We hand over new 40-inch steel pipelines, and dents and ovality have to be found before commissioning, when there's no flow to push a pig. I want our own battery-driven crawler that goes in at one end, measures the inside of the wall and comes out at the other. It's for our inspection crews, five a year. It's a premium machine, because digging in the wrong place costs us more than a good part does.

The pipe is 1,016 mm outside, with bores from 965 to 990 mm, and damage can narrow it locally to 900. Nobody should have to set anything between those. Expect weld beads, a film of silt and standing water 100 mm deep. It should do 0.6 m/s or better, run 30 km on a charge and climb 30° slopes up to 200 m long. I need a reading at least every 40 mm round the wall, and each dent located within 2 m per kilometre. Our launch tray takes 2 m of length and our hoist 450 kg. The yard chargers are 48 V. If it dies in the line, our tethered recovery crawler pulls it on to the far end with up to 4 kN. Its tether brings 300 to 400 V DC, so a dead robot must not stay locked in place.

Our own machine and sheet-metal shop builds it, and welds aluminium too. There's no money for moulds or dies at this number, and two fitters put it together by hand, so use jigs where they save measuring. The crews must be able to change a damaged wheel unit on site with ordinary tools.

---

## What the pipe asks for

I plan with 330 kg. On a 30° slope the weight pulls back with 330 × 9.81 × 0.5 = 1,620 N. Rolling and probe drag add about 640 N, an estimate to be tested. Three cases size the robot: this climb, the 900 mm neck, and a 4 kN tow.

## Grip: weight alone or sprung wheels all round

| Choice | At the brief's limits | Result |
|---|---|---|
| Cart on the pipe's floor | 1,620 N pull on 2,800 N of weight needs friction of 0.58 before any drag | Slips on wet silt |
| Sprung wheels all round, 4 of 12 driven | 2,260 N on 4 × 1,340 N needs 0.42; 74 N m a wheel | Too little grip, and over the drive's rating |
| Sprung wheels all round, all 12 driven | Ten lower tyres alone give 13.4 kN, so 0.17 is enough; 30 N m on each of the ten | Chosen |
| Two short coupled bodies | Adds a joint and cables between them; one body already fits in 2 m | Not needed |

Six arms at each end also keep the robot from tipping over. They point away from the body, so the wheelbase is 1,448 mm and the length over the tyres 1,710 mm.

## Arms that need no setting

Each arm is 355 mm long and swings 13° inward from its outer stop. The tyre's reach goes from 499.6 to 419 mm from the axis, which is 80 mm of travel. Two springs of 45 N/mm push on a crossbar 174 mm from the pivot. Fitted at 120 mm from 150 free, they give 2 × 1,363 N. At the tyre that is 2,725 × 171.6 / 350 = 1,340 N, rising to about 3,070 N when fully folded. The solid tyre is rated for 400 kg, or 3,920 N.

In the 900 mm neck the tyres are pushed in by 50 mm. The body also sinks by 3,240 N / (6 × 21.6 N/mm) = 25 mm. The lowest arms therefore use 75 of their 80 mm. A powered adjuster would add a drive for a bore range of only 12.5 mm in radius.

At full fold the pivot carries 6,260 − 3,070 = 3,190 N, or 7 MPa on two 18 × 12 mm bushes. A scrubbing tyre pushes sideways with about 1,100 N. Beyond the crossbar only the drive-side plate takes that, because the far bearing floats. Hence 42CrMo4 on that side and S355 on the other.

## A drive in each wheel

| Link | Needed | Available |
|---|---|---|
| Motor and 50:1 strain wave reducer | 30 N m on the slope, if the top tyres slip | 1.9 × 50 × 0.72 = 68 N m rated |
| Reducer | peak held to 121 N m by the driver | 127 N m |
| Crossed roller bearing | 3,100 × 31.5 / 60.5 = 1.6 kN rolling; a scrubbing tyre adds 1,100 × 131 / 60.5 = 2.4 kN, and 1.1 kN of end thrust | 3.83 kN: enough for rolling; scrubbing at full fold brings 4.0 kN before the thrust, so a stronger bearing must go in before release |
| Brake | 21 N m holding on the slope | 2 × 50 = 100 N m |

At 2,550 rpm the wheel turns at 51 rpm, which is 0.70 m/s on a 262 mm tyre. The limit is heat. I estimate 18 N m for good at full speed, and about six minutes at 32 N m. A 200 m climb takes just under five. On longer ones the driver slows down.

## Feeling the wall through silt

Silt hides the steel from a camera or laser, so 96 sprung fingers touch it. In the 990 mm bore they stand π × 990 / 96 = 32 mm apart. In one ring their feet would have 21 mm each on the 640 mm carrier, and the links are 22 mm wide. Two staggered rings of 48 fit.

Each finger is a parallelogram. On a single link, the head would tilt by 51° between standing and folded. The heads reach from 405 to 506 mm from the axis and slide on ceramic tiles. A magnet on the link swings past a potted sensor in the base.

Driven wheels slip, so distance comes from three free-running odometer wheels. Two springs of about 27 N on a 52 mm lever press each wheel on with some 45 N. A dent in the floor can come within 395 mm of the axis. The forks therefore fold by 48°, to 68° off the radius, which brings the wheels in to 272 + 185 × cos 68° + 47 = 388 mm. With 40° they would stop at 412.

Fingers and odometers trail. This lets them ride over beads going forward, but they would jam in reverse. The drivers' reverse limit inputs are therefore wired active.

## Body, power and cables

The body is a welded aluminium tube 468 mm across with 500 mm flanges. I estimate the welded parts at 55 kg. In steel they would weigh about 105 kg more, and with the 380 kg reckoned at the end the robot would pass 450 kg.

The 98 kg battery (48 V, 400 Ah) slides in on PTFE strips. A key stops it going in the wrong way round. The servo drivers sit on the end covers, which spread their heat.

One 9 mm cable serves each drive and unplugs at the arm's foot. Finger leads gather at three boards, 32 to each, so one torn trunk costs a third of the readings.

For recovery there is an M16 eye rated for 6.9 kN, and a socket whose converter accepts 160 to 420 V and releases the brakes.

## Five a year: what each family is made of

| Pieces | Material | Process and what it asks |
|---|---|---|
| Shell, bulkheads, doublers | 5052-H32 | Laser cut, rolled where round; windows cut while flat |
| Flanges, arm seats | 6061-T6 | Milled; final faces and holes after welding, so distortion is cut away |
| Brackets, anchors, crossbars | 7075-T6 | Milled from blocks |
| Arm plates | 42CrMo4, S355 | Laser cut; three fits bored in one clamping |
| Drive housings | 6061-T6 | Turned, then drilled |
| Wheel shafts; pivot pins | 42CrMo4; stainless 420 | Turned from tempered bar |
| Finger links | stainless 304 | Laser cut, bent, holes reamed in line |
| Finger bases, probe heads | 6061-T6 | Milled from bar, jig-drilled |
| Odometer wheels | stainless 420 | Turned, hardened, ground |

Motors, reducers, bearings, brakes, tyres, springs, sensors, battery and power units are bought.

## Building and servicing it

1. Weld the body, machine its seats, then paint it.
2. Fit the boxes and the probe carrier; plug in each finger before screwing it down.
3. Build the drives and arms on the bench, pin them to the body, then fit the odometers.
4. Lay the cables and slide in the battery. Wire and close the rear end first, then the front, where the service plug goes in last before the cover.
5. Slide in the instruments with their lid, fit the camera and leak-test the body through a port in the control box.

To change a wheel unit, the crew screws out the two guide rods, which lets the springs down. They then pull the plug and the pivot pin, and the whole arm comes off. A tyre alone also needs this.

## Against the brief

| Target | Verdict |
|---|---|
| Bores 965 to 990 mm, no setting | No setting needed, but contact all round is not secured: at 330 kg the top tyres barely press at 990, and at 380 they lift off. The arm springs need more preload |
| Neck of 900 mm | Not yet shown for an even neck: 75 of 80 mm travel at 330 kg, about 3 kN on the lowest tyre, but 78 mm at 380 kg, which leaves no room for a weld bead; the arms must fold further. Missed for a dent in the floor alone, which puts the lowest arm on its inner stop: the axis hangs 499.6 mm below the top wall, so the dent comes within 900 − 499.6 = 400 mm of it, but the tyre folds only to 419 and the fingers to 405. To be tested once they fold further |
| 0.6 m/s | Met on the level: 0.70 |
| 30° for 200 m | Torque met: 33 of 68 N m even at 380 kg; heat to be tested |
| 30 km a charge | To be tested; 19.2 kWh at an estimated 1,050 W gives about 46 km |
| Reading every 40 mm | Met: 32 mm |
| 2 m per km | To be tested; needs the odometer radius within 0.09 mm |
| 2 m long | Met: 1.71 m |
| 450 kg | 330 kg planned, about 380 by a rough sum; to be weighed |
| 48 V charging | The socket takes 60 V and 40 A, so a full charge lasts 400 / 40 = 10 h; whether the yard chargers' end voltage suits a lithium pack is still to be asked |
| Tow and brake release | Eye met: 4 of 6.9 kN; the cover under it, and the pull that turns twelve dead reducers, still to be worked out; release to be tested |
| Weld beads, silt and 100 mm of water | To be tested |
| No moulds or dies | Met for all made parts |
| Two fitters, by hand | Not yet: 98 kg of battery is too much for two to lift, and needs a loading table level with its rails, which isn't drawn |
| Wheel unit changed on site | Met by design, with spanners of 13, 18 and 22 mm; to be tried by a crew |
| Cost | Not costed |

These weak spots stay open. A rough sum of the parts comes nearer 380 kg than 330. At that mass the two top tyres leave the wall in the widest bore, and the neck leaves about 2 mm of arm travel. The robot cannot back out. Nothing steers, and I have not sized it for tight bends. I must still ask the buyer whether one-way running will do, and how tight the lines' bends are. Folded fingers press with only about 3 N, and with less once they fold further, so their readings in deep dents need a trial at full speed.

For dents in the floor, the tyres must fold to 395 mm from the axis before release, because at 380 kg the body hangs 5 mm lower still; fingers and guide rods must get inside 390, as the odometers do, because they can't lift a body that comes out heavier. That takes lower crossbars, arm springs with a longer stroke on seats nearer the axis, which the folded arm plates now clear by only 3 mm, new places for the fingers' magnets and sensors, which would touch at the 76° needed, and a trial over such a dent. The model has none of these changes yet: its tyres still fold only to 419 mm and its fingers to 405.

design.py (build123d, millimetres) builds the pieces and their assembly, and ends with product, the parts list, where each made piece names the folder of its shop programs. Its other words: bodies: what moves as one, the first standing still; joins: how the copies of a body hold; joints: a tree, each at 0 in the pose drawn; stops: copies that meet at the end of a range; loops: pins that close a linkage; couples: gears, screws, belts and cables; rolls: how it runs on the floor; springs: their two ends; cables: drawn only; order: each copy with the way it comes from, and how far; show: about six seconds of the product at work; stands: false if it is held, hung or bolted down; along: threaded on before the wire is fixed; yearly: how many are made in a year; spec: the ratings, loads, sizes and flows of such a product; drives: what moves each axis. Part 1 of 4:

FILE: design.py
"""Self-propelled caliper robot for 40-inch pipelines: twelve driven wheels on sprung arms, 96 probe fingers, three odometers."""
from collections import defaultdict
from functools import cache
from math import acos, asin, atan2, cos, degrees, hypot, pi, radians, sin, tan

from build123d import *
from build123d.topology import SkipClean


# X runs along the pipe to the rear. R counts from the body's axis, angles from the top toward -Y.

# ---- Body
SHELL_R = 234
SHELL_T = 6  # wall
BODY_END = 500  # outer face of each flange
SEAM_ANGLE = 270  # long weld, on the far side
WELD_GAP = 0.1  # bulkheads, band, collar and pads are dressed to the rolled shell before they are tacked
PILOT_PLAY = 0.3  # of pilots in rolled or welded bores
SHELL_IN = SHELL_R - SHELL_T
FLANGE_R = 250
FLANGE_T = 16
HATCH_R = 178
SPIGOT = 3  # depth of the pilots on flanges and covers
SHELL_END = BODY_END - FLANGE_T
FLANGE_HOLE_ANGLES = (96.5, 263.5)
JIG_PIN = 5.5
TIE_SEAT = (4.2, 2)  # diameter, depth
CABLE_WAY = 25
BAND_X = (206, 261)
BAND_T = 10
BAND_HOLE_ANGLES = (30, 83.5, 96.5, 150, 210, 263.5, 276.5, 330)
DOUBLER_T = 4
DOUBLER_X = (309, 423, 449, 473)  # tips, end of the slot, start of the neck, end
DOUBLER_ANGLES = (15.2, 20.5, 27.6)  # half widths of slot, neck and whole
CORNER = 5
LUG_X = 457
LUG_T = 12
LUG_W = 60
LUG_R = 273  # to the eye
LUG_EYE = 30
TIE_HOLES = [(67, a) for a in (41, 61, 78, 102, 119, 139)] + [(x, a) for x in (-6, 166) for a in (99, 143)] + [(18, 81), (166, 81), (18, 37), (-48, 37)]  # x, angle
PAD_IN = 217  # seats and pads are let into windows of the shell
PAD_TOP = 235
SEAT_TOP = 242
SEAT = (90, 112)  # length, width; the pads likewise
ODO_PAD = (100, 98)
NODE_PAD = (136, 50)
FEED_PAD = (119, 94)
JUNCTION_PAD = (68, 74)
BOX_PAD = (156, 134)
COVER_R = 205
COVER_T = 8
COVER_BOLT_R = 196
COVER_SEAL_R = 185.5
SEAL_CORD = 3
SEAL_GROOVE = (4, 2.3)  # width, depth
COVER_BOLT_ANGLES = [60 * k + 30 + a for k in range(6) for a in (-14, -3, 3, 14)]
BURST_R = 153  # burst vents and release socket, on the covers' far side
BURST_THREAD = 32  # M32 x 1.5
TOW_AT = (0, 95)  # DIN 580 eye bolt on the front cover, beyond the camera
TOW_D = 16  # thread, major diameter
TOW_PITCH = 2  # thread pitch
TOW_L = 27  # thread length below the collar
TOW_COLLAR = 35  # collar diameter
TOW_E = 12  # collar height
TOW_OUTER = 63  # ring, outer diameter
TOW_INNER = 35  # ring, inner diameter
TOW_H = 62  # from the seat to the ring's top
TOW_WASHER = (17, 30, 3)  # ISO 7089
CAN_R = 120
CAN_T = 3
CAN_L = 243
CAN_RING_IN = 98
CAN_RING_T = 12
CAN_LID_T = 13
CAN_BOLT_R = 112
CAN_BOLTS = 8
CAN_SEAL_R = 103.5

# ---- Battery bay and instruments
BATTERY_W = 300
BATTERY_CHAMFER = 62
BATTERY_LEAD = 4  # lead-in at both ends
BATTERY_KEY = (55, 12, 6)  # a tooth on each bulkhead runs in a groove of the pack: off the middle, width, depth
BATTERY_GRIP = (110, 56, 45, 72)  # recess in each end, with a bar for a hand or a hook: width, height, depth, above the axis
RAIL_L = 820
RAIL_W = 30
RAIL_H = 16
RAIL_R = 165
RAIL_SHIM = 2  # under each slider: 0 to 4, laid up in leaves once the welded bay is measured, to leave the pack 0.5 a side all along
RAIL_PIN = (4, 20, 10)  # in the top rail's ends, so that each clamp goes on one way only: diameter, length, off the middle
SLIDER_T = 4.5
SLIDER_LIP = 8
SLIDER_BEVEL = 60  # degrees, at both ends
SLIDER_BOLTS = [(x, 0) for x in (-375, -125, 125, 375)]
SLIDER_SINK = 10  # countersink: the heads lie 0.5 under the sliding face
CUSHION_T = 3
CUSHION_SQUEEZE = 0.5  # 17%
BULKHEAD_X = 285
BULKHEAD_T = 6
BULKHEAD_IN = 195
CLAMP_R = 176
CLAMP_T = 6
TERMINAL_PITCH = 44
PACK_PLUG = (18, 14, 22, 26)  # in the pack's sunk, touch-proof sockets: shank's diameter and length, head's diameter and height
SERVICE_PLUG = (26, 45, 30, 34)  # likewise; it parts the cells in the middle, so that all sockets are dead without it
SERVICE_AT = (-37, -64)
EAR_T = 4  # the cased units' mounting ears
LONG_PITCH = 130  # between their screws
SHORT_PITCH = 84
DRIVER_R = 112
CLAMP_SITES = [(Pos(85, 0) * Rot(0, 0, 90), LONG_PITCH), (Pos(-85, 0) * Rot(0, 0, 90), LONG_PITCH), (Pos(0, 110), SHORT_PITCH), (Pos(0, -110), SHORT_PITCH)]
EDGE_SITES = [(Pos(x, 0) * Rot(0, 0, 90), SHORT_PITCH) for x in (-135, 135)]
TRAY_T = 4
TRAY_W = 150
TRAY_L = 235
TRAY_FOOT = 70
TRAY_DROP = 28  # puts the inertial unit on the body's axis
TRAY_BEND = 6
TRAY_BOLTS = [(x, y) for x in (2, 26) for y in (-55, 55)]
IMU_AT = 60
LOGGER_AT = 165
BACKUP_AT = 125
STANDBY_AT = 106  # the backup battery's converter

# ---- Arms
ARMS = 6
PIVOT_X = 374
PIVOT_R = 310
ARM_L = 355
ARM_RISE = 9.5  # degrees, against the outer stop
ARM_FOLD = 13  # degrees inward: 80 at the tyre
PLATE_W = 70
PLATE_T = 8
PLATE_IN = 32  # from the wheel's middle plane
PLATE_OUT = PLATE_IN + PLATE_T
PLATE_TIE_HOLES = [(x, y) for x in (108, 240) for y in (-22, 22)]
PLATE_POCKET = (96, 52, 5.5, 272)  # lightens the support plate behind the wheel: length, width, depth, middle
PIVOT_D = 18
BUSH_D = 20
BUSH_L = 12
BUSH_FLANGE = 1
RUN = 0.05  # play of the guide rods
PIVOT_WASHER = (13, 30, 6)  # DIN 7349
BRACKET_W = 72
BRACKET_BASE = 10
BRACKET_EAR = 8
BRACKET_BLEND = 10  # where the ears meet the base, inside and outside
BRACKET_BOLTS = (46, 38)
BRACKET_DOWELS = [(-26, 0), (26, 0)]
BRACKET_TIE_HOLE = (3.4, 35)  # in each ear: diameter, height
EAR_IN = PLATE_OUT + BUSH_FLANGE + 0.4
EAR_OUT = EAR_IN + BRACKET_EAR
STRUT_AT = 174  # along the arm
CABLE_CLIPS = [(STRUT_AT - 33, 0), (STRUT_AT + 33, 0)]  # on the drive plate's outer face, on both sides of the spring
P_CLIP = (10, 1.2, 14)  # band's width and thickness, screw to cable
CABLE_LANE = 17  # from the tie bolt to the motor cable
STRUT_R = 235  # to the seat bar's pin
BAR_L = 200
BAR_W = 50
SPRING_Y = 75
FIXTURE_Y = 34
STRUT_X = PIVOT_X + STRUT_AT * cos(radians(ARM_RISE))
STRUT_L = PIVOT_R + STRUT_AT * sin(radians(ARM_RISE)) - STRUT_R
STROKE = STRUT_L - hypot(PIVOT_X + STRUT_AT * cos(radians(ARM_RISE - ARM_FOLD)) - STRUT_X, PIVOT_R + STRUT_AT * sin(radians(ARM_RISE - ARM_FOLD)) - STRUT_R)
SEAT_BAR_Z = (11, 26)  # faces, from each bar's own pin
CROSSBAR_Z = (42, 54)  # likewise
YOKE_BORE = (20, 27)  # lightens the crossbar: diameter, above the tie axle
SPRING_PILOT = (20, 3)  # diameter, length
SPRING_D = 45
SPRING_WIRE = (12, 4.3)  # radial, axial; 1,365 N fitted and 3,130 N folded, which is 1,340 N and 22 N/mm at the tyre
SPRING_COILS = 17
SPRING_FREE = 150
SPRING_RATE = 45  # N/mm
SPRING_L = STRUT_L + CROSSBAR_Z[0] - SEAT_BAR_Z[1]
ROD_D = 12
ROD_FOOT = 40  # thread: it winds the spring down by 30, and still holds by 10 when the spring is slack
ROD_TIP = 13
ROD_WASHER = (8.4, 24, 2)  # ISO 7093
ROD_PIN = (2, 12, 9.7)  # locks the castle nut: diameter, length, above the shoulder
ROD_L = STRUT_L + CROSSBAR_Z[1] - SEAT_BAR_Z[1]
TIE_D = 25
TIE_SPIGOT = 16
TIE_RELIEF = 12.5  # the thread begins behind the spigot
TIE_WASHER = (13, 24, 3)  # EN 14399-6
PIN_D = 10
NOSE_W = 55  # the anchor's nose
NOSE_R = 9.5
ANCHOR_W = 94
ANCHOR_T = 12
ANCHOR_IN = 206
ANCHOR_BOLTS = [(r, y) for r in (216, 234) for y in (-37, 37)]
ANCHOR_DOWELS = [(216, -20), (216, 20)]  # take the springs' thrust

# ---- Wheel and drive: z counts from the wheel's middle plane toward the motor
TYRE_R = 131
TYRE_W = 56
TYRE_SHOULDER = 22
TREAD_BLOCKS = 64
TREAD_DEPTH = 2
BEAD_R = 86
BEAD_Z = 19
TYRE_GRIP = 2  # the tyre's bore is 168 on the 172 seat
TYRE_LEAD = 6  # lead-in for the rim halves, which go in on a press
TYRE_SQUEEZE = 1  # each rim half presses so far into the solid tyre's base, which then grips with over 300 N m
RIM_R = 96
RIM_Z = 22
DISH_R = 82
WEB_Z = (4, 8)  # the dish's two faces
HUB_R = 27.5
HUB_Z = (-27, 13)
HUB_FLANGE_R = 60
WHEEL_BOLT_R = 52
WHEEL_BOLTS = 8
AXLE_D = 20
SUPPORT_R = 31
SUPPORT_T = 6
SUPPORT_FLOOR = 3
SUPPORT_SPIGOT = 44
SUPPORT_BOLT_R = 26.5
RING_BOLTS = 8
DRUM_R = 52  # gear and motor housings
CAP_R = 44
NECK_R = 36
NECK_Z = 57
SEAM_Z = 73  # where they meet
CONE_Z = (98, 111)
CAP_Z = 126
PORT_R = 33
PORT_ANGLE = 65
PORT_SINK = 3.5
FLUTES = 24
FLUTE = (10, 12)  # cutter, length
SADDLE_R = 60
SADDLE_W = 66
SADDLE_H = 28
SADDLE_BOLTS = [(-49, -14), (-49, 14)]
NOSE_D = 50
NOSE_Z = 15
NECK_BOLT_R = 30
DRUM_BOLT_R = 48
DRUM_BOLTS = 4
GLAND_Z = 85
GALLERY = (91, 80.3, 90)  # groove round the end winding that takes the cable's cores and splices: diameter, from, to
SHRINK = 0.09  # the bare cup is shrunk onto the stator at 120 C, in a jig that clocks them; 0.03 is left at 80 C
STATOR_LOCK = (155, 94.5, 1.5)  # a set screw's dog stands in a notch of the stack, and holds it at any heat: angle, z, depth
DOG_SCREW = (4, 10, 2.5, 2)  # ISO 4028: thread, length, the dog's diameter and length
MOTOR_CABLE = 9
ROLLER_D = 25  # bore
ROLLER_OD = 41  # outer diameter
ROLLER_B = 8  # width
ROLLER_PITCH = 32.7  # rollers' circle
ROLLER_ROLLER = 3.0  # roller diameter, about
ROLLER_SEAM = ROLLER_D  # diameter at which the split shows
ROLLER = (ROLLER_D, ROLLER_OD, ROLLER_B)  # crossed roller bearing
ROLLER_Z = 25
ROLLER_SHIM = 0.3  # chosen at fitting, to leave the outer ring no end play
LIP_SEAL = (30, 42, 7)  # DIN 3760
CIRCLIP = (43.5, 1.75, 1.85)  # DIN 472: groove, thickness, width of the groove
SPLINE_D = 85  # size 25 strain wave set
SPLINE_Z = 70
SPLINE_W = 10
SPLINE_BOLT_R = 37.5
SPLINE_BOLTS = 12
PITCH_R = 31.75
CUP_Z = 48.2
CUP_BOSS = 5.3
CUP_BOLT_R = 15
CUP_BORE = 20
GENERATOR_Z = 85.2
INPUT_D = 11
STACK_Z = (90.5, 108.5)
WINDING_H = 5.5
STATOR_BORE = 63
ROTOR_BORE = 51
END_WALL_Z = 117.5
BRAKE_D = 41
BRAKE_FLANGE = (54, 2)  # diameter, thickness
BRAKE_BOLT_R = 23.5
BRAKE_BORE = 6
ARMATURE_Z = (92, 98)
BRAKE_GAP = 0.2  # the depth from the rotor's tail shoulder to the armature, less that from the brake's face to the tail bearing in the open cup
BRAKE_SHIM = (6, 12, 0.5)  # DIN 988, under the armature: 0.15 to 0.75, picked from those two depths to set the gap within 0.03
BELL_FLOOR_Z = 89.5
SHAFT_CLIP = (10.5, 1.1)  # DIN 471 groove: diameter, width
ENCODER_RING = (61, 2)  # diameter, thickness
ENCODER_READER = (3, 12, 4.5, 29)  # goes in through the stator's bore: radial, across, high, radius
SHIM_T = 0.5  # chosen at fitting, to leave the rotor 0.05 of end play
FLOAT = 0.7  # room behind the support bearing
LEAD_GROOVE = (20, 0.8, 89.5, 109.5)  # cutter, depth, from, to
WHEEL_KEY = (6, 36, 3.5, -6)  # DIN 6885: width, length, depth in the shaft, middle
INPUT_KEY = (4, 16, 2.5, 81)
BRAKE_KEY = (2, 8, 1.2, 100)
WHEEL_R = PIVOT_R + ARM_L * sin(radians(ARM_RISE))
AXIS_Z = WHEEL_R + TYRE_R

# ---- Probe rings
CARRIER_R = 320
CARRIER_T = 12
CARRIER_X = (-274, -122)
CARRIER_STEP_X = -194
SEGMENTS = 6
CARRIER_FLANGE_T = 10
COLLAR_R = 268
COLLAR_T = 10
COLLAR_BOLT_R = 255
COLLAR_BOLTS = 12
FINGERS = 48  # in each ring
RING_X = (-254, -154)  # the links' lower pins
FINGER_L = 167
LEAN = 19  # degrees off radial, at rest; fingers and odometers trail, so the robot goes through the pipe one way only
FOLDED = 70  # and folded: 100 at the head
STAY_X = 28  # behind the link
PITCH = 360 / FINGERS
LINK_W = 22
LINK_T = 1.5
LINK_BACK = 5  # from the pins to the web
LINK_REAR = 6  # to the flanges' edges
LINK_EAR = 4.5  # ends beyond the pins
HEEL = (12, 16, 12)  # outer stop under the head: its land from, to; its root along the link
TOE = (16, 20, 23)  # inner stop on the base, likewise
LINK_HOLES = [(y, z) for z in (22, 70, 122) for y in (-5, 5)]
LINK_HOLE_D = 2.5
SPRING_PIN_AT = 50
FOOT_X = -19
FOOT_T = 6
FOOT_BOLTS = [(-14, -6), (-14, 6)]
FOOT_HOLE = 4.3  # ISO 273 fine
FOOT_PILOT = (10, 2.5)  # under the sensor, in a reamed hole of the carrier; with the screws it sets the finger to 0.4 degrees
KNUCKLE_R = 4
FINGER_PIN_D = 3
FINGER_EYE = 3.1  # running fit on the pins
TONGUE_W = LINK_W - 2 * LINK_T - 0.6
KNUCKLE_Z = 12
HEAD_FRONT = 5
HEAD_END = 60
HEAD_W = 26
HEAD_TOP = 15
HEAD_EDGE = 3
HEAD_HOLES = [(10, 9), (52, 9)]
HEAD_SCREWS = [Pos(HEAD_END, y, 7.8) * Rot(0, 90, 0) for y in (-4, 4)]
WEAR_PAD = (9, 19, 3)
WEAR_PAD_X = (23.5, 37.5)
WEAR_PROUD = 1  # keeps the head's edges 0.8 off the wall at 2 degrees of skew
WEAR_BEVEL = 2  # length of each tile's lead-in
STAY_W = 7
STAY_T = 2.5
STAY_Y = -5.2
SLOT_W = 3
FINGER_SPRING_Y = 4
SENSOR_D = 10
SENSOR_L = 8
SENSOR_X = 11
MAGNET_AT = 16.5
LEAD_HOLE = 7
SENSOR_NECK = 11  # brings the sensor's socket out past the base's pilot
SENSOR_SOCKET = (5, 4.5, 3.4)  # M5 x 0.5, IEC 61076-2-105: diameter, length, bore
FINGER_PLUG = (6.5, 20, 4)  # diameter, length, thread
PLUG_RING = (8, 1.5, 3.8)  # its knurled coupling ring: length, the collar that it draws on, its lip's bore
SENSOR_END = SENSOR_NECK + SENSOR_SOCKET[1]
FINGER_SPRING = (7, 1.2, 31)  # outside, wire, far loop's shank
ODO_SPRING = (11, 1.4, 13)  # likewise
HEAD_REACH = CARRIER_R + KNUCKLE_Z + HEAD_TOP + WEAR_PROUD
FLOOR_LEAN = degrees(acos((AXIS_Z - HEAD_REACH) / FINGER_L))

# ---- Odometers
THIRDS = (60, 180, 300)  # odometers and concentrators
ODO_X = 151
ODO_R = 272
ODO_L = 185
ODO_LEAN = 20  # degrees off radial, as in a bore of 986
ODO_RISE = 7  # degrees outward to the stop, where the wheel reaches as far as the tyres
ODO_FOLD = 48  # degrees inward: the wheel then reaches 388, inside a dent in the floor
ODO_WHEEL_R = 47
ODO_WHEEL_T = 5
ODO_BASE_X = (-63, 35)
ODO_BASE_W = 96
ODO_FOOT = 6
ODO_TOP = 22
ODO_CORNER = 8
ODO_RIB = 23  # width
ODO_COMB = (20, 80)  # the block that holds the springs' pin
ODO_MID = sum(ODO_BASE_X) / 2
ODO_BOLTS = [(x, y) for x in (-35, 22) for y in (-38, 38)]
FORK_W = 42
FORK_T = 5
FORK_IN = 17
BOSS_R = 20
BOSS_Z = 5
BOSS_BOLT_R = 16
BOSS_BOLTS = 6
ODO_BAR_AT = 118
ODO_BAR_OFF = 38
ODO_LUG_BOLTS = (-7, 7)
ODO_ANCHOR = (-52, 13)
ODO_TIE_SEAT = (ODO_ANCHOR[0], -20, 8)  # on each side, for a push-in tie of the sensor's lead: x, z, depth
ODO_SPRING_Y = 18
ODO_STOP = (13, 19)  # pin across the fork: behind and along
ODO_STOP_D = 8
ODO_SLOT_W = 9
ODO_PIN_D = 5
ODO_BAR_D = 8
ODO_BUSH_D = 14
ODO_BUSH_BORE = 10.1  # closes by 0.07 when the bush is pressed in

# ---- Boxes on the shell
NODE_X = -23  # the concentrators' middle
NODE_BOLTS = (124, 40)
NODE_BOARD = (134, 62)
NODE_SPACERS = (6, 20)  # under and over the board
BOARD_T = 1.6
NODE_PLUG_X = 28
NODE_PLUG_Y = 25
NODE_PLUG = (42, 12, 14)
NODE_PLUG_BOLT = (14, 3)  # steadies each connector from the cover
TRUNK_PLUG = (12, 12, 14)
BOOT_PITCH = 10
BOOT_L = 18
FEED_X = -38
FEED_BODY = (63, 92, 26)
FEED_FOOT = (117, 72, 11)
FEED_LEDGE = (90, 15)  # length, height
FEED_BOLTS = (100, 44)
FEED_BOOT_X = 13
GASKET_T = 1
BLOCK_WALL = 7
BOOT_Z = 12
JUNCTION_X = 134
JUNCTION_ANGLE = 120
JUNCTION_BODY = (44, 60, 23)
JUNCTION_FOOT = (66, 54, 6)
JUNCTION_OFF = (-6, 9)
JUNCTION_BOLTS = [(x, JUNCTION_OFF[1] + y) for x in (-27.5, 27.5) for y in (-15, 15)]
ANTENNA_GASKET = (32, 10)
ANTENNA_SQUEEZE = 0.2
BOX_X = 111
BOX = (133, 130, 85)
BOX_WALL = 6
BOX_FLOOR = 10
LID = (151, 148)
LID_T = 8
BOX_BOLTS = (100, 96)
BOX_WAY = (0, -32)  # cable way in the floor
LID_BOLTS = [(x, y) for x in (-70, -23, 23, 70) for y in (-68.5, -23, 23, 68.5) if abs(x) == 70 or abs(y) > 23]
SOCKET_AT = (24, 34)  # x, height
BUTTON_AT = (-30, 56)
VENT_AT = (-30, 25)
TEST_PORT = Pos(-BOX[0] / 2, -40, 68) * Rot(0, -90, 0)
MAIN_BOARD = (108, 68)
MAIN_BOARD_Y = 20
MAIN_BOLTS = (98, 36)
MAIN_POST = 10
STOP_PLUG = (-38, 26)
DATA_PLUG = (-44, 3)
MAIN_PLUGS = 13
NODE_TRUNK = (-8, -NODE_PLUG_Y)

# ---- Camera
PEDESTAL_R = 42
PEDESTAL_L = 29
PEDESTAL_BOLT_R = 35
CAMERA_PLATE = 94
CAMERA_PLATE_T = 5
PEDESTAL_BOLT_ANGLES = (70, 180, 290)
CAMERA_UP = 18  # above the body's axis
CAMERA_D = 46
LENS_D = 32
CAGE = 56
CAGE_PITCH = 46
CAGE_T = 3
CAGE_POSTS = (30, 40)  # behind and ahead of the shield
SHELF_DROP = 39
SHELF_L = 35
SHELF_BEND = 4
LAMPS = [(-24, -37), (-24, 37)]
CAMERA_L = sum(CAGE_POSTS) + CAGE_T

# ---- Standard parts
COARSE = {3: 0.5, 4: 0.7, 5: 0.8, 6: 1, 8: 1.25, 10: 1.5, 12: 1.75, 16: 2}  # ISO 261 pitches
CLEAR = {3: 3.4, 4: 4.5, 5: 5.5, 6: 6.6, 8: 9, 10: 11, 12: 13}  # ISO 273 medium
PRESS = 0.02  # interference
RELIEF_W = 2.65  # thread reliefs
CLIP_GROOVE = (8, 1.05)  # DIN 6799 size 8
CAP_HEAD = {3: (5.5, 2.5), 4: (7, 3), 5: (8.5, 4), 6: (10, 5), 8: (13, 6), 10: (16, 8)}  # ISO 4762: head, key
BUTTON_HEAD = {3: (5.7, 1.65, 2), 4: (7.6, 2.2, 2.5), 5: (9.5, 2.75, 3), 6: (10.5, 3.3, 4), 8: (14, 4.4, 5)}  # ISO 7380: head, height, key
LOCK_NUT = {6: (10, 5.2, 7), 12: (18, 10.8, 14.4)}  # ISO 7040: flats, hexagon, height
THIN_NUT = {16: (24, 8)}  # ISO 4035: flats, height
BEARINGS = {"6904": (20, 37, 9), "688": (8, 16, 5), "685": (5, 11, 5)}  # bore, outside, width
GLAND_THREAD = 12  # M12 x 1.5
POWER_THREAD = 16  # M16 x 1.5: the motors' glands and sockets, and the release socket
HEX_BOLT = {12: (18, 7.5)}  # ISO 4017: flats, height
SUNK_HEAD = {4: (8.96, 2.5)}  # ISO 10642: head, key

UP, DOWN = (Align.CENTER, Align.CENTER, Align.MIN), (Align.CENTER, Align.CENTER, Align.MAX)


# ======== Features that many pieces share
def polar(r, angle):
    return r * cos(radians(angle)), r * sin(radians(angle))


def circle_of(r, count, start=0):
    return [polar(r, start + 360 * k / count) for k in range(count)]


def corners(pitch):
    return [(a * pitch[0] / 2, b * pitch[1] / 2) for a in (-1, 1) for b in (-1, 1)]


def on_top(points, z):
    return [Pos(x, y, z) for x, y in points]


def from_below(points, z):
    return [Pos(x, y, z) * Rot(180, 0, 0) for x, y in points]


def main_plug(slot):
    """The controller board's row of plugs; the last one, for the fingers' data, stands apart."""
    return (-41.25 + 7.5 * slot, -26) if slot < MAIN_PLUGS - 1 else DATA_PLUG


def round_body(angle, x, r, y=0):
    """A place on the body whose z points outward."""
    return Rot(angle, 0, 0) * Pos(x, y, r)


def half_section(*points):
    """The section of a turned piece: corners as (radius, z), or (radius, z, chamfer)."""
    outline = []
    for k, point in enumerate(points):
        here = Vector(point[:2])
        if len(point) == 2:
            outline.append(here)
        else:
            outline += [here + (Vector(other[:2]) - here).normalized() * point[2] for other in (points[k - 1], points[(k + 1) % len(points)])]
    with BuildSketch(Plane.XZ) as section:
        with BuildLine():
            Polyline(*outline, close=True)
        make_face()
    return section.sketch


def sector(x, r, angles, corner=0):
    """A piece of a tube about X, between two stations, two radii and two angles."""
    with BuildPart() as piece:
        with BuildSketch(Plane.XZ.rotated((angles[0], 0, 0))):
            with Locations((sum(x) / 2, sum(r) / 2)):
                Rectangle(x[1] - x[0], r[1] - r[0])
        revolve(axis=Axis.X, revolution_arc=angles[1] - angles[0])
        if corner:
            fillet(radial_edges(piece), corner)
    return piece.part


def radial_edges(piece):
    return [e for e in piece.edges().filter_by(GeomType.LINE) if abs(e.tangent_at(0).X) < 0.01]


@cache
def tapped_hole(d, grip):
    """A blind thread for a screw that goes in by grip, with its run-out and the tap drill's point."""
    pitch = COARSE[d]
    core, thread = round(d - pitch + 0.001, 1) / 2, grip + 1.6 * pitch
    drilled = thread + 1.7 * pitch
    with BuildPart() as hole:
        revolve(half_section((0, 0), (d / 2, 0), (d / 2, -thread), (core, -thread), (core, -drilled), (0, -drilled - core * tan(radians(31)))), Axis.Z)
    return hole.part


def tap(places, d, grip):
    with Locations(*places):
        add(tapped_hole(d, grip), mode=Mode.SUBTRACT)


@cache
def drilled_hole(d, depth):
    with BuildPart() as hole:
        revolve(half_section((0, 0), (d / 2, 0), (d / 2, -depth), (0, -depth - d / 2 * tan(radians(31)))), Axis.Z)
    return hole.part


def drill_blind(places, d, depth):
    with Locations(*places):
        add(drilled_hole(d, depth), mode=Mode.SUBTRACT)


def sink(places, d, depth):
    with Locations(*places):
        Cylinder(d / 2, depth, align=DOWN, mode=Mode.SUBTRACT)


def drill(places, d):
    with Locations(*places):
        Hole(d / 2)


def across(*points):
    """Places (x, z) for holes that run along Y."""
    return [Pos(x, 0, z) * Rot(90, 0, 0) for x, z in points]


def key_seat(key, shaft_d):
    """Where a key lies on its shaft: x along the shaft, z outward."""
    return Plane((shaft_d / 2 - key[2], 0, key[3]), x_dir=(0, 0, 1), z_dir=(1, 0, 0))


def key_outline(key, plane=Plane.XY):
    with BuildSketch(plane) as outline:
        SlotOverall(key[1], key[0])
    return outline.sketch


def keyway_reach(key, bore):
    return bore / 2 + key[0] - key[2] + 0.3


def hub_keyway(key, bore):
    Box(keyway_reach(key, bore), key[0], 4 * CAP_Z, align=(Align.MIN, Align.CENTER, Align.CENTER), mode=Mode.SUBTRACT)


def seat_r(bearing):
    """An N7 seat for the outer ring."""
    return (bearing[1] - 0.01) / 2


def relief_d(d):
    return round(d - 1.4 * COARSE[d], 1)


def thread_relief(d, z, way):
    """The corners of the groove between a shoulder at z and a thread that runs that way from it."""
    return [(relief_d(d) / 2, z), (relief_d(d) / 2, z + way * RELIEF_W), (d / 2, z + way * RELIEF_W)]


def seal_groove(r):
    """Face groove for a 3 mm O-ring, squeezed by 23%."""
    add(make_ring(2 * r - SEAL_GROOVE[0], 2 * r + SEAL_GROOVE[0], SEAL_GROOVE[1]), mode=Mode.SUBTRACT)


def make_ring(bore, outside, length, z=0):
    with BuildPart() as ring:
        with BuildSketch(Plane.XY.offset(z)):
            Circle(outside / 2)
            Circle(bore / 2, mode=Mode.SUBTRACT)
        extrude(amount=length)
    return ring.part


# ======== Welded body
WINDOWS = ([(end * PIVOT_X, 60 * k, SEAT) for end in (-1, 1) for k in range(ARMS)] + [(ODO_X + ODO_MID, a, ODO_PAD) for a in THIRDS] + [(NODE_X, a, NODE_PAD) for a in THIRDS]
           + [(FEED_X, a - 60, FEED_PAD) for a in THIRDS] + [(JUNCTION_X, JUNCTION_ANGLE, JUNCTION_PAD), (BOX_X, 0, BOX_PAD)])


def window_angle(size):
    return degrees(asin((size[1] / 2 + WELD_GAP) / SHELL_IN))


def make_shell():
    stations = (-SHELL_END, -BULKHEAD_X, *RING_X, BULKHEAD_X, SHELL_END)  # where the bulkheads and the probe rings stand
    windows = [sector((x - size[0] / 2 - WELD_GAP, x + size[0] / 2 + WELD_GAP), (SHELL_IN - 1, SHELL_R + 1), (a - window_angle(size), a + window_angle(size)), CORNER) for x, a, size in WINDOWS]
    tie_seats = [round_body(a + third - 60, x, SHELL_R) * drilled_hole(*TIE_SEAT) for x, a in TIE_HOLES for third in THIRDS]
    wall = Face(Wire.make_polygon([(x, SHELL_IN) for x in stations] + [(x, SHELL_R) for x in stations[::-1]]))
    with SkipClean(), BuildPart() as shell:
        revolve(wall, Axis.X, clean=False)
        add(windows + tie_seats, clean=False, mode=Mode.SUBTRACT)
    return shell.part


def make_end_flange():
    """z = 0 is the outer face; x points up."""
    with BuildPart() as flange:
        revolve(half_section((HATCH_R, 0), (FLANGE_R, 0), (FLANGE_R, -FLANGE_T), (SHELL_IN - PILOT_PLAY, -FLANGE_T), (SHELL_IN - PILOT_PLAY, -FLANGE_T - SPIGOT), (HATCH_R, -FLANGE_T - SPIGOT)), Axis.Z)
        tap(on_top([polar(COVER_BOLT_R, a) for a in COVER_BOLT_ANGLES], 0), 5, 8)
        tap([Rot(0, 0, 60 * k) * place for k in range(ARMS) for place in on_top(ANCHOR_BOLTS, 0)], 6, 10)
        sink([Rot(0, 0, 60 * k) * place for k in range(ARMS) for place in on_top(ANCHOR_DOWELS, 0)], 6 - PRESS, 10)
        drill_blind([Rot(0, 0, a) * Pos(FLANGE_R, 0, -FLANGE_T / 2) * Rot(0, 90, 0) for a in FLANGE_HOLE_ANGLES], JIG_PIN, 8)  # for the pins that index the body while its seats are machined
    return flange.part


def make_band():
    with BuildPart() as band:
        with BuildSketch(Plane.YZ.offset(BAND_X[0])):
            Circle(SHELL_R + WELD_GAP + BAND_T)
            Circle(SHELL_R + WELD_GAP, mode=Mode.SUBTRACT)
        extrude(amount=BAND_X[1] - BAND_X[0])
        sink([round_body(a, sum(BAND_X) / 2, SHELL_R + BAND_T + 1) for a in BAND_HOLE_ANGLES], JIG_PIN, BAND_T + 2)
    return band.part


def make_doubler():
    slot, neck, wide = DOUBLER_ANGLES
    cut = (SHELL_R - 1, SHELL_R + DOUBLER_T + 1)
    with BuildPart() as doubler:
        add(sector((DOUBLER_X[0], DOUBLER_X[3]), (SHELL_R + WELD_GAP, SHELL_R + WELD_GAP + DOUBLER_T), (-wide, wide)))
        add(sector((DOUBLER_X[0] - 1, DOUBLER_X[1]), cut, (-slot, slot)), mode=Mode.SUBTRACT)  # round the arm's seat
        for angles in ((neck, wide + 1), (-wide - 1, -neck)):
            add(sector((DOUBLER_X[2], DOUBLER_X[3] + 1), cut, angles), mode=Mode.SUBTRACT)  # round the lugs
        fillet(radial_edges(doubler), CORNER)
    return doubler.part


def make_lifting_lug():
    with BuildPart() as lug:
        with BuildSketch():
            with Locations((LUG_R - LUG_W / 2, 0)):
                SlotCenterToCenter(LUG_W, LUG_W)
            Circle(SHELL_R + WELD_GAP, mode=Mode.SUBTRACT)
        extrude(amount=LUG_T)
        drill([(LUG_R, 0)], LUG_EYE)
    return lug.part


def pad_outline(size):
    with BuildSketch() as outline:
        RectangleRounded(*size, CORNER)
    return outline.sketch


def make_arm_seat():
    with BuildPart() as seat:
        extrude(pad_outline(SEAT), PAD_IN - SEAT_TOP)
        tap(on_top(corners(BRACKET_BOLTS), 0), 10, 15)
        sink(BRACKET_DOWELS, 6 - PRESS, 10)
        drill([(0, 0)], POWER_THREAD)
    return seat.part


def make_pad(size, bolts, d, grip, way=None):
    with BuildPart() as pad:
        extrude(pad_outline(size), PAD_IN - PAD_TOP)
        tap(on_top(bolts, 0), d, grip)
        if way:
            drill([way], CABLE_WAY)  # cable way into the body
    return pad.part


def make_odometer_pad():
    return make_pad(ODO_PAD, [(x - ODO_MID, y) for x, y in ODO_BOLTS], 6, 10)


def make_concentrator_pad():
    return make_pad(NODE_PAD, corners(NODE_BOLTS), 3, 6)


def make_feed_pad():
    return make_pad(FEED_PAD, corners(FEED_BOLTS), 4, 8, (FEED_BOOT_X, 0))


def make_junction_pad():
    return make_pad(JUNCTION_PAD, JUNCTION_BOLTS, 4, 9, (0, JUNCTION_OFF[0]))


def make_box_pad():
    return make_pad(BOX_PAD, corners(BOX_BOLTS), 6, 9, BOX_WAY)


def make_bulkhead():
    with BuildPart() as bulkhead:
        with BuildSketch():
            Circle(SHELL_IN - WELD_GAP)
            with BuildSketch(mode=Mode.SUBTRACT):
                Circle(BULKHEAD_IN)
                Rectangle(2 * RAIL_R + RAIL_H, 2 * RAIL_R + RAIL_H, mode=Mode.INTERSECT)
            with Locations((BATTERY_W / 2 - BATTERY_KEY[2], -BATTERY_KEY[0])):
                RectangleRounded(2 * RAIL_H, BATTERY_KEY[1], 2, align=(Align.MIN, Align.CENTER))
        extrude(amount=BULKHEAD_T)
    return bulkhead.part


def make_battery_rail():
    with BuildPart() as rail:
        Box(RAIL_L, RAIL_W, RAIL_H)
        tap([Pos(end * RAIL_L / 2, 0, 0) * Rot(0, end * 90, 0) for end in (-1, 1)], 8, 19)
        drill_blind([Pos(end * RAIL_L / 2, -end * RAIL_PIN[2], 0) * Rot(0, end * 90, 0) for end in (-1, 1)], RAIL_PIN[0] - PRESS, RAIL_PIN[1] / 2 + 1)
        drill(SLIDER_BOLTS, 4)
    return rail.part


def make_rail_shim():  # its leaves are drawn as one strip
    with BuildPart() as shim:
        Box(2 * SLIDER_END, RAIL_W - 1, RAIL_SHIM, align=UP)
        drill(SLIDER_BOLTS, CLEAR[5])
    return shim.part


SLIDER = [(side * y, z) for side in (1, -1) for y, z in ((19, -SLIDER_T), (19, SLIDER_LIP), (RAIL_W / 2 + 0.1, SLIDER_LIP), (RAIL_W / 2 + 0.1, 0))[::side]]
SLIDER_END = RAIL_L / 2 - 15


def make_rail_slider():
    with BuildPart() as slider:
        with BuildSketch(Plane.YZ):
            Polygon(*SLIDER, align=None)
        extrude(amount=RAIL_L / 2, both=True)
        for end in (-1, 1):
            split(bisect_by=Plane((end * SLIDER_END, 0, 0), z_dir=(-end, 0, tan(radians(SLIDER_BEVEL)))))
        with Locations(*from_below(SLIDER_BOLTS, -SLIDER_T)):
            CounterSinkHole(CLEAR[4] / 2, SLIDER_SINK / 2, counter_sink_angle=90)
    return slider.part


def ears(pitch):
    return [(-pitch / 2, 0), (pitch / 2, 0)]


def make_battery_clamp():
    with BuildPart() as clamp:
        with BuildSketch():
            Circle(CLAMP_R)
            SlotCenterToCenter(TERMINAL_PITCH, 40, rotation=90, mode=Mode.SUBTRACT)
        extrude(amount=CLAMP_T)
        drill(circle_of(RAIL_R, 4), CLEAR[8])
        drill([(RAIL_R, RAIL_PIN[2])], CLEAR[4])
        drill([SERVICE_AT], SERVICE_PLUG[2] + 8)
        drill([site * Pos(ear) for site, pitch in CLAMP_SITES + EDGE_SITES for ear in ears(pitch)], 4)
    return clamp.part


def make_battery_cushion():
    return make_ring(BATTERY_W - 50, BATTERY_W - 10, CUSHION_T)


DRIVER_SITES = [Rot(0, 0, 60 * k) * Pos(DRIVER_R, 0, -SPIGOT) * Rot(180, 0, 0) for k in range(ARMS)]
PEDESTAL_BOLTS = [polar(PEDESTAL_BOLT_R, a) for a in PEDESTAL_BOLT_ANGLES]
BURST_AT = {end: (0, -end * BURST_R) for end in (-1, 1)}
RELEASE_AT = polar(BURST_R, 30)


def make_cover(front):
    with BuildPart() as cover:
        revolve(half_section((0, -SPIGOT), (HATCH_R - PILOT_PLAY, -SPIGOT), (HATCH_R - PILOT_PLAY, 0), (COVER_R, 0), (COVER_R, COVER_T), (0, COVER_T)), Axis.Z)
        seal_groove(COVER_SEAL_R)
        drill([polar(COVER_BOLT_R, a) for a in COVER_BOLT_ANGLES], CLEAR[5])
        tap([site * Pos(ear) for site in DRIVER_SITES for ear in ears(SHORT_PITCH)], 4, 6)  # the cover spreads the drivers' heat
        drill([BURST_AT[-1 if front else 1]], BURST_THREAD)
        if front:
            drill([(CAMERA_UP, 0)], GLAND_THREAD)
            drill([RELEASE_AT], POWER_THREAD)
            drill([TOW_AT], TOW_D)
            tap(on_top(PEDESTAL_BOLTS, COVER_T), 4, 6)
        else:
            drill([(0, 0)], CABLE_WAY)
    return cover.part


def make_front_cover():
    return make_cover(True)


def make_rear_cover():
    return make_cover(False)


def make_can():
    return make_ring(2 * (CAN_R - CAN_T), 2 * CAN_R, CAN_L)


def make_can_ring():
    with BuildPart() as ring:
        add(make_ring(2 * CAN_RING_IN, 2 * CAN_R, CAN_RING_T))
        tap(on_top(circle_of(CAN_BOLT_R, CAN_BOLTS), CAN_RING_T), 4, 7.5)
    return ring.part


def make_can_lid():
    with BuildPart() as lid:
        revolve(half_section((0, -SPIGOT), (CAN_RING_IN - PILOT_PLAY, -SPIGOT), (CAN_RING_IN - PILOT_PLAY, 0), (CAN_R, 0), (CAN_R, CAN_LID_T), (0, CAN_LID_T)), Axis.Z)
        seal_groove(CAN_SEAL_R)
        with Locations(*on_top(circle_of(CAN_BOLT_R, CAN_BOLTS), CAN_LID_T)):
            CounterBoreHole(CLEAR[4] / 2, 4, 4.5)
        tap(from_below(TRAY_BOLTS, -SPIGOT), 5, 8)
    return lid.part


def angle_section(long, short, t, bend, plane):
    """A bent sheet with its outer corner at the origin, one leg along x and one along y."""
    with BuildSketch(plane) as section:
        Polygon((0, 0), (long, 0), (long, t), (t, t), (t, short), (0, short), align=None)
        fillet(section.vertices().sort_by_distance((t, t))[0], bend)
        fillet(section.vertices().sort_by_distance((0, 0))[0], bend + t)
    return section.sketch


TRAY_SITES = [*[(Pos(x, 0, TRAY_T) * Rot(0, 0, 90), LONG_PITCH) for x in (IMU_AT, STANDBY_AT, LOGGER_AT)], (Pos(BACKUP_AT, 0, 0) * Rot(180, 0, 0), LONG_PITCH + 70)]


def make_instrument_tray():
    with BuildPart() as tray:
        extrude(angle_section(TRAY_L, TRAY_FOOT, TRAY_T, TRAY_BEND, Plane.XZ), TRAY_W / 2, both=True)
        drill([site * Pos(ear) for site, pitch in TRAY_SITES for ear in ears(pitch)], 4)
        drill([Pos(0, y, x + TRAY_DROP + TRAY_T) * Rot(0, 90, 0) for x, y in TRAY_BOLTS], CLEAR[5])
    return tray.part


# ======== Suspension
def make_arm_bracket():
    """The origin is on the seat, under the pivot."""
    high = PIVOT_R - SEAT_TOP
    with BuildPart() as bracket:
        with BuildSketch(Plane.XZ):
            Rectangle(BRACKET_W, high, align=(Align.CENTER, Align.MIN))
            with Locations((0, high)):
                Circle(BRACKET_W / 2)
        extrude(amount=EAR_OUT, both=True)
        fillet(bracket.edges().filter_by(Axis.X).group_by(Axis.Z)[0], BRACKET_BLEND)
        with BuildSketch(Plane.YZ):
            with Locations((0, BRACKET_BASE)):
                RectangleRounded(2 * EAR_IN, 2 * high, BRACKET_BLEND, align=(Align.CENTER, Align.MIN))
        extrude(amount=BRACKET_W, both=True, mode=Mode.SUBTRACT)
        drill(across((0, high)), PIVOT_D)
        drill(corners(BRACKET_BOLTS), CLEAR[10])
        drill(BRACKET_DOWELS, 6 + PRESS)
        drill(across((0, BRACKET_TIE_HOLE[1])), BRACKET_TIE_HOLE[0])
        drill([(0, 0)], CABLE_WAY)  # round the motor's socket
    return bracket.part


def make_arm_plate(drive):
    """The origin is on the pivot; x runs to the axle."""
    with BuildPart() as plate:
        with BuildSketch():
            with Locations((ARM_L / 2, 0)):
                SlotCenterToCenter(ARM_L, PLATE_W)
        extrude(amount=PLATE_T)
        drill([(0, 0)], BUSH_D)
        drill([(STRUT_AT, 0)], TIE_SPIGOT)
        if drive:
            drill(PLATE_TIE_HOLES, CLEAR[4])  # for cable ties
            drill(CABLE_CLIPS, 4)
        else:
            with BuildSketch(Plane.XY.offset(PLATE_T)):
                with Locations((PLATE_POCKET[3], 0)):
                    RectangleRounded(*PLATE_POCKET[:2], 10)
            extrude(amount=-PLATE_POCKET[2], mode=Mode.SUBTRACT)
        with Locations((ARM_L, 0)):
            if drive:
                Hole(NOSE_D / 2)
                drill(circle_of(NECK_BOLT_R, RING_BOLTS), CLEAR[4])
                drill(SADDLE_BOLTS, CLEAR[5])
            else:
                Hole(SUPPORT_SPIGOT / 2)
                drill(circle_of(SUPPORT_BOLT_R, RING_BOLTS), 4)
    return plate.part


def make_drive_plate():
    return make_arm_plate(True)


def make_support_plate():
    return make_arm_plate(False)


PIVOT_END, PIVOT_THREAD, PIVOT_HEAD = 2 * EAR_OUT + 0.1, 22.5, (26, 8, 22)


def make_pivot_pin():
    """18 f7 in the bushes; the nut pulls up on the shoulder."""
    r, head = (PIVOT_D - 0.04) / 2, PIVOT_HEAD[0] / 2
    with BuildPart() as pin:
        revolve(half_section((0, PIVOT_HEAD[1]), (head, PIVOT_HEAD[1], 1), (head, 0), (r, 0), (r, -PIVOT_END, 0.8), *thread_relief(12, -PIVOT_END, -1), (6, -PIVOT_END - PIVOT_THREAD, 1.2), (0, -PIVOT_END - PIVOT_THREAD)), Axis.Z)
        with Locations(*on_top(ears(PIVOT_HEAD[2] + 10), 2)):
            Box(10, PIVOT_HEAD[0], PIVOT_HEAD[1], align=UP, mode=Mode.SUBTRACT)  # spanner flats
    return pin.part


def make_tie_axle():
    """Holds an arm's two plates apart; the crossbar turns on it. Each bolt's 63 kN keep its shoulder shut to 270 N m, the moment of a tyre that scrubs with 1,100 N."""
    r, spigot, end = (TIE_D - 0.08) / 2, (TIE_SPIGOT - 0.04) / 2, PLATE_OUT - 0.5
    with BuildPart() as axle:
        revolve(half_section((0, end), (spigot, end, 0.5), (spigot, PLATE_IN), (r, PLATE_IN, 0.3), (r, -PLATE_IN, 0.3), (spigot, -PLATE_IN), (spigot, -end, 0.5), (0, -end)), Axis.Z)
        sink(on_top([(0, 0)], end) + from_below([(0, 0)], -end), TIE_RELIEF, end - PLATE_IN)
        tap(on_top([(0, 0)], PLATE_IN) + from_below([(0, 0)], -PLATE_IN), 12, 19)
    return axle.part


def bar_outline(z):
    with BuildSketch(Plane.XY.offset(z)) as outline:
        SlotOverall(BAR_L, BAR_W, rotation=90)
    return outline.sketch


SPRINGS = [(0, -SPRING_Y), (0, SPRING_Y)]


def make_crossbar():
    with BuildPart() as bar:
        extrude(bar_outline(CROSSBAR_Z[0]), CROSSBAR_Z[1] - CROSSBAR_Z[0])
        with Locations((0, 0, CROSSBAR_Z[0])):
            Box(TIE_D + 8, 2 * PLATE_IN - 0.6, CROSSBAR_Z[0] + TIE_D / 2 + 5, align=DOWN)  # yoke between the plates
        with Locations(*on_top(SPRINGS, CROSSBAR_Z[0])):
            Cylinder(SPRING_PILOT[0] / 2, SPRING_PILOT[1], align=DOWN)
        drill(across((0, 0)), TIE_D)
        drill(across((0, YOKE_BORE[1])), YOKE_BORE[0])
        drill(SPRINGS, ROD_D + 2)
        tap(on_top([(0, -FIXTURE_Y), (0, FIXTURE_Y)], CROSSBAR_Z[1]), 5, 7)  # for a lifting handle
    return bar.part

def make_seat_bar():
    with BuildPart() as bar:
        extrude(bar_outline(SEAT_BAR_Z[0]), SEAT_BAR_Z[1] - SEAT_BAR_Z[0])
        with Locations((0, 0, SEAT_BAR_Z[0])):  # fork over the anchor's nose
            Box(2 * NOSE_R + 3, 2 * PLATE_OUT, SEAT_BAR_Z[0] + NOSE_R, align=DOWN)
            Box(BAR_W, NOSE_W + 0.6, SEAT_BAR_Z[0] + NOSE_R, align=DOWN, mode=Mode.SUBTRACT)
        drill(across((0, 0)), PIN_D)
        drill(SPRINGS, 10)
    return bar.part


def make_strut_anchor():
    """z = 0 lies on the end flange; x is the radius."""
    reach = STRUT_X - BODY_END
    with BuildPart() as anchor:
        with Locations((ANCHOR_IN, 0)):
            Box(STRUT_R + NOSE_R - ANCHOR_IN, ANCHOR_W, ANCHOR_T, align=(Align.MIN, Align.CENTER, Align.MIN))
        with Locations((STRUT_R, 0)):
            Box(2 * NOSE_R, NOSE_W, reach + NOSE_R, align=UP)
        drill(across((STRUT_R, reach)), PIN_D)
        drill(ANCHOR_BOLTS, CLEAR[6])
        drill(ANCHOR_DOWELS, 6 + PRESS)
    return anchor.part


def make_clip_pin(grip):
    """A headed pin with a groove for a DIN 6799 clip of size 8."""
    r, neck, past = (PIN_D - 0.06) / 2, CLIP_GROOVE[0] / 2, grip + CLIP_GROOVE[1]
    with BuildPart() as pin:
        revolve(half_section((0, 2.5), (7.5, 2.5, 0.5), (7.5, 0), (r, 0), (r, -grip), (neck, -grip), (neck, -past), (r, -past), (r, -grip - 4, 0.8), (0, -grip - 4)), Axis.Z)
    return pin.part


SEAT_GRIP, ODO_GRIP = 2 * PLATE_OUT + 0.1, 2 * (FORK_IN + FORK_T) + 0.1


def make_seat_pin():
    return make_clip_pin(SEAT_GRIP)


def make_guide_rod():
    """With its pinned nut it is a shoulder bolt: screwed home it sets the spring's length, and screwed out it lets the spring down."""
    r = (ROD_D - RUN) / 2
    with BuildPart() as rod:
        revolve(half_section((0, -ROD_FOOT), (5, -ROD_FOOT, 1), *thread_relief(10, 0, -1)[::-1], (r, 0), (r, ROD_L, 0.5), *thread_relief(8, ROD_L, 1), (4, ROD_L + ROD_TIP, 0.8), (0, ROD_L + ROD_TIP)), Axis.Z)
        drill(across((0, ROD_L + ROD_PIN[2])), ROD_PIN[0])
    return rod.part


def make_stop_sleeve():  # guides the spring and ends the stroke before its coils close
    r, top = SPRING_PILOT[0] / 2, SPRING_L - SPRING_PILOT[1] - STROKE
    with BuildPart() as sleeve:
        revolve(half_section((ROD_D / 2 + 0.1, 0), (r, 0, 0.5), (r, top, 1), (ROD_D / 2 + 0.1, top)), Axis.Z)
    return sleeve.part


# ======== Wheel drive
DRUM_BOLT_CIRCLE = circle_of(DRUM_BOLT_R, DRUM_BOLTS, 45)
SPLINE_CIRCLE = circle_of(SPLINE_BOLT_R, SPLINE_BOLTS, 180 / SPLINE_BOLTS)
FLUTE_CIRCLE = circle_of(NECK_R + 4, FLUTES, 180 / FLUTES)
DRUM_SEAL_Z, FLOOR_Z, ROLLER_TOP = SEAM_Z - 1.15, CUP_Z - 0.7, ROLLER_Z + ROLLER[2]


def make_gear_housing():
    nose, seat, seal, pilot, groove = (NOSE_D - 0.04) / 2, ROLLER[1] / 2, LIP_SEAL[1] / 2, SPLINE_D / 2 + 0.01, ROLLER_Z - CIRCLIP[1]
    shoulder = ROLLER_TOP + ROLLER_SHIM
    with BuildPart() as housing:
        revolve(half_section((seal, NOSE_Z, 0.6), (nose, NOSE_Z, 1), (nose, PLATE_OUT), (NECK_R, PLATE_OUT, 0.5), (NECK_R, NECK_Z), (DRUM_R, NECK_Z, 0.5), (DRUM_R, SEAM_Z, 0.5),
                             (pilot + 2.1, SEAM_Z), (pilot + 2.1, DRUM_SEAL_Z), (pilot, DRUM_SEAL_Z, 0.3), (pilot, SPLINE_Z), (PITCH_R + 1, SPLINE_Z), (PITCH_R + 1, FLOOR_Z),
                             (seal, FLOOR_Z), (seal, ROLLER_TOP + 2), (seat - 2.5, ROLLER_TOP + 2), (seat - 2.5, shoulder), (seat, shoulder), (seat, groove + CIRCLIP[2]),
                             (CIRCLIP[0] / 2, groove + CIRCLIP[2]), (CIRCLIP[0] / 2, groove), (seat, groove), (seat, NOSE_Z + LIP_SEAL[2]), (seal, NOSE_Z + LIP_SEAL[2])), Axis.Z)
        sink(on_top(circle_of(NECK_BOLT_R, RING_BOLTS), FLOOR_Z), 4, FLOOR_Z - PLATE_OUT)
        tap(on_top(SPLINE_CIRCLE, SPLINE_Z), 4, 6)
        drill(DRUM_BOLT_CIRCLE, CLEAR[3])
        sink(from_below(FLUTE_CIRCLE, PLATE_OUT), *FLUTE)  # cooling flutes
    return housing.part


def ports(end):
    return [polar(PORT_R, 0), polar(PORT_R, -end * PORT_ANGLE)]


MOTOR_GLAND = Pos(1.5 - DRUM_R, 0, GLAND_Z) * Rot(0, -90, 0)
STATOR_SCREW = Rot(0, 0, STATOR_LOCK[0]) * Pos(SPLINE_D / 2 - STATOR_LOCK[2] + DOG_SCREW[1], 0, STATOR_LOCK[1]) * Rot(0, 90, 0)
TAIL_Z, BRAKE_SEAT_Z = END_WALL_Z + 0.5, ARMATURE_Z[0] - BRAKE_SHIM[2]
BRAKE_CIRCLE = circle_of(BRAKE_BOLT_R, 4, 45)
LEAD_GROOVE_X = (LEAD_GROOVE[0] - SPLINE_D) / 2 - LEAD_GROOVE[1]


def make_motor_housing(end):
    bore, seat, tail = SPLINE_D / 2 + 0.025, (SPLINE_D - SHRINK) / 2, BEARINGS["685"]
    with BuildPart() as housing:
        revolve(half_section((0, CAP_Z), (CAP_R, CAP_Z, 1), (CAP_R, CONE_Z[1]), (DRUM_R, CONE_Z[0]), (DRUM_R, SEAM_Z, 0.5), (bore, SEAM_Z, 0.3),
                             (bore, GALLERY[1]), (GALLERY[0] / 2, GALLERY[1]), (GALLERY[0] / 2, GALLERY[2]), (bore, GALLERY[2]), (seat, STACK_Z[0]), (seat, STACK_Z[1]), (bore - 1.2, STACK_Z[1]),
                             (bore - 1.2, END_WALL_Z), (seat_r(tail), END_WALL_Z, 0.3), (seat_r(tail), TAIL_Z + tail[2]), (4.25, TAIL_Z + tail[2]), (4.25, TAIL_Z + tail[2] + 1), (0, TAIL_Z + tail[2] + 1)), Axis.Z)
        tap(from_below(DRUM_BOLT_CIRCLE, SEAM_Z), 3, 9)
        tap(from_below(BRAKE_CIRCLE, END_WALL_Z), 3, 4)
        sink([(LEAD_GROOVE_X, 0, LEAD_GROOVE[3])], LEAD_GROOVE[0], LEAD_GROOVE[3] - LEAD_GROOVE[2])  # takes the flat lead of brake and encoder past the stator
        sink(on_top(ports(end), CAP_Z), 6, CAP_Z - END_WALL_Z)  # leak test and purge ports
        sink(on_top(ports(end), CAP_Z), 12, PORT_SINK)
        sink([MOTOR_GLAND * Pos(0, 0, 2)], 21, 2)  # spot face for the gland
        sink([MOTOR_GLAND], POWER_THREAD, 12)
        sink([STATOR_SCREW * Pos(0, 0, 2)], DOG_SCREW[0], DOG_SCREW[1] + 2)
    return housing.part


def make_front_motor_housing():
    return make_motor_housing(-1)


def make_rear_motor_housing():
    return make_motor_housing(1)


def make_drive_saddle():
    """Cradles the drum on the pivot's side."""
    with BuildPart() as saddle:
        with BuildSketch():
            Circle(SADDLE_R)
            with Locations((-SADDLE_R, 0)):
                Rectangle(2 * (SADDLE_R - NECK_R - 4), SADDLE_W, mode=Mode.INTERSECT)
        extrude(amount=SADDLE_H)
        sink([(0, 0, SADDLE_H)], 2 * DRUM_R + 0.2, SADDLE_H - (NECK_Z - PLATE_OUT) + 0.1)
        tap(from_below(SADDLE_BOLTS, 0), 5, 8)
    return saddle.part


SHAFT_END, PILOT_Z = HUB_Z[0] - BEARINGS["6904"][2] + 0.5, CUP_Z + 0.2


def make_wheel_shaft():
    pilot, journal = BEARINGS["688"], ROLLER[0] / 2
    with BuildPart() as shaft:
        revolve(half_section((0, SHAFT_END), (AXLE_D / 2, SHAFT_END, 0.8), (AXLE_D / 2, HUB_Z[1] + 1), (journal, HUB_Z[1] + 1, 0.8), (journal, ROLLER_TOP), (journal + 2.5, ROLLER_TOP),
                             (journal + 2.5, ROLLER_TOP + 2.5), (CUP_BORE, ROLLER_TOP + 2.5, 0.5), (CUP_BORE, CUP_Z, 0.5), (CUP_BORE / 2 - 0.01, CUP_Z), (CUP_BORE / 2 - 0.01, PILOT_Z + pilot[2], 0.4),
                             (seat_r(pilot), PILOT_Z + pilot[2], 0.3), (seat_r(pilot), PILOT_Z - SHIM_T), (6.5, PILOT_Z - SHIM_T), (6.5, PILOT_Z - 1.5), (0, PILOT_Z - 1.5)), Axis.Z)
        tap(on_top(circle_of(CUP_BOLT_R, RING_BOLTS), CUP_Z), 6, 12 - CUP_BOSS)
        tap(from_below([(0, 0)], SHAFT_END), 8, 14)
        extrude(key_outline(WHEEL_KEY, key_seat(WHEEL_KEY, AXLE_D)), WHEEL_KEY[0], mode=Mode.SUBTRACT)
    return shaft.part


def make_seal_sleeve():  # the lip runs on it; through it and the hub, the shaft's end screw clamps the crossed roller bearing's split inner ring
    with BuildPart() as sleeve:
        revolve(half_section((ROLLER[0] / 2 + 0.02, HUB_Z[1], 0.3), (LIP_SEAL[0] / 2, HUB_Z[1], 0.3), (LIP_SEAL[0] / 2, ROLLER_Z, 0.8), (ROLLER[0] / 2 + 0.02, ROLLER_Z, 0.3)), Axis.Z)
    return sleeve.part


def make_rotor_shaft():
    pilot, tail, neck, past = BEARINGS["688"], BEARINGS["685"], SHAFT_CLIP[0] / 2, BELL_FLOOR_Z + SHAFT_CLIP[1]
    with BuildPart() as shaft:
        revolve(half_section((0, PILOT_Z), (pilot[0] / 2, PILOT_Z, 0.5), (pilot[0] / 2, PILOT_Z + pilot[2]), (5, PILOT_Z + pilot[2]), (5, SPLINE_Z - 8), (7.5, SPLINE_Z - 8, 0.5), (7.5, SPLINE_Z),
                             (INPUT_D / 2, SPLINE_Z), (INPUT_D / 2, BELL_FLOOR_Z), (neck, BELL_FLOOR_Z), (neck, past), (INPUT_D / 2, past),
                             (INPUT_D / 2, BRAKE_SEAT_Z, 0.3), (BRAKE_BORE / 2 - 0.01, BRAKE_SEAT_Z), (BRAKE_BORE / 2 - 0.01, TAIL_Z), (tail[0] / 2, TAIL_Z),
                             (tail[0] / 2, TAIL_Z + tail[2], 0.4), (0, TAIL_Z + tail[2])), Axis.Z)
        for key, d in ((INPUT_KEY, INPUT_D), (BRAKE_KEY, BRAKE_BORE)):
            extrude(key_outline(key, key_seat(key, d)), key[0], mode=Mode.SUBTRACT)
    return shaft.part


MAGNET_Z = (STACK_Z[0] - 2, STACK_Z[1] + 2)


def make_rotor_bell():  # carries the magnets round the brake
    bore, outside, inside = (INPUT_D - PRESS) / 2, ROTOR_BORE / 2 - 0.02, BRAKE_D / 2 + 3
    top = MAGNET_Z[1] + ENCODER_RING[1]
    with BuildPart() as bell:
        revolve(half_section((bore, GENERATOR_Z, 0.4), (outside + 2, GENERATOR_Z, 0.4), (outside + 2, MAGNET_Z[0]), (outside, MAGNET_Z[0]), (outside, top, 0.4), (inside, top),
                             (inside, BELL_FLOOR_Z), (bore, BELL_FLOOR_Z)), Axis.Z)
        hub_keyway(INPUT_KEY, INPUT_D)
    return bell.part


WHEEL_CIRCLE = circle_of(WHEEL_BOLT_R, WHEEL_BOLTS)


def make_wheel_hub():
    bore = AXLE_D / 2 + 0.01
    with BuildPart() as hub:
        revolve(half_section((bore, HUB_Z[0], 0.3), (bore + 1.8, HUB_Z[0]), (bore + 1.8, HUB_Z[0] + 1), (HUB_R, HUB_Z[0] + 1, 1), (HUB_R, -WEB_Z[0]), (HUB_FLANGE_R, -WEB_Z[0], 0.5), (HUB_FLANGE_R, WEB_Z[0], 0.5),
                             (HUB_R, WEB_Z[0]), (HUB_R, HUB_Z[1], 1), (bore, HUB_Z[1], 0.8)), Axis.Z)
        hub_keyway(WHEEL_KEY, AXLE_D)
        drill(WHEEL_CIRCLE, CLEAR[6])
    return hub.part
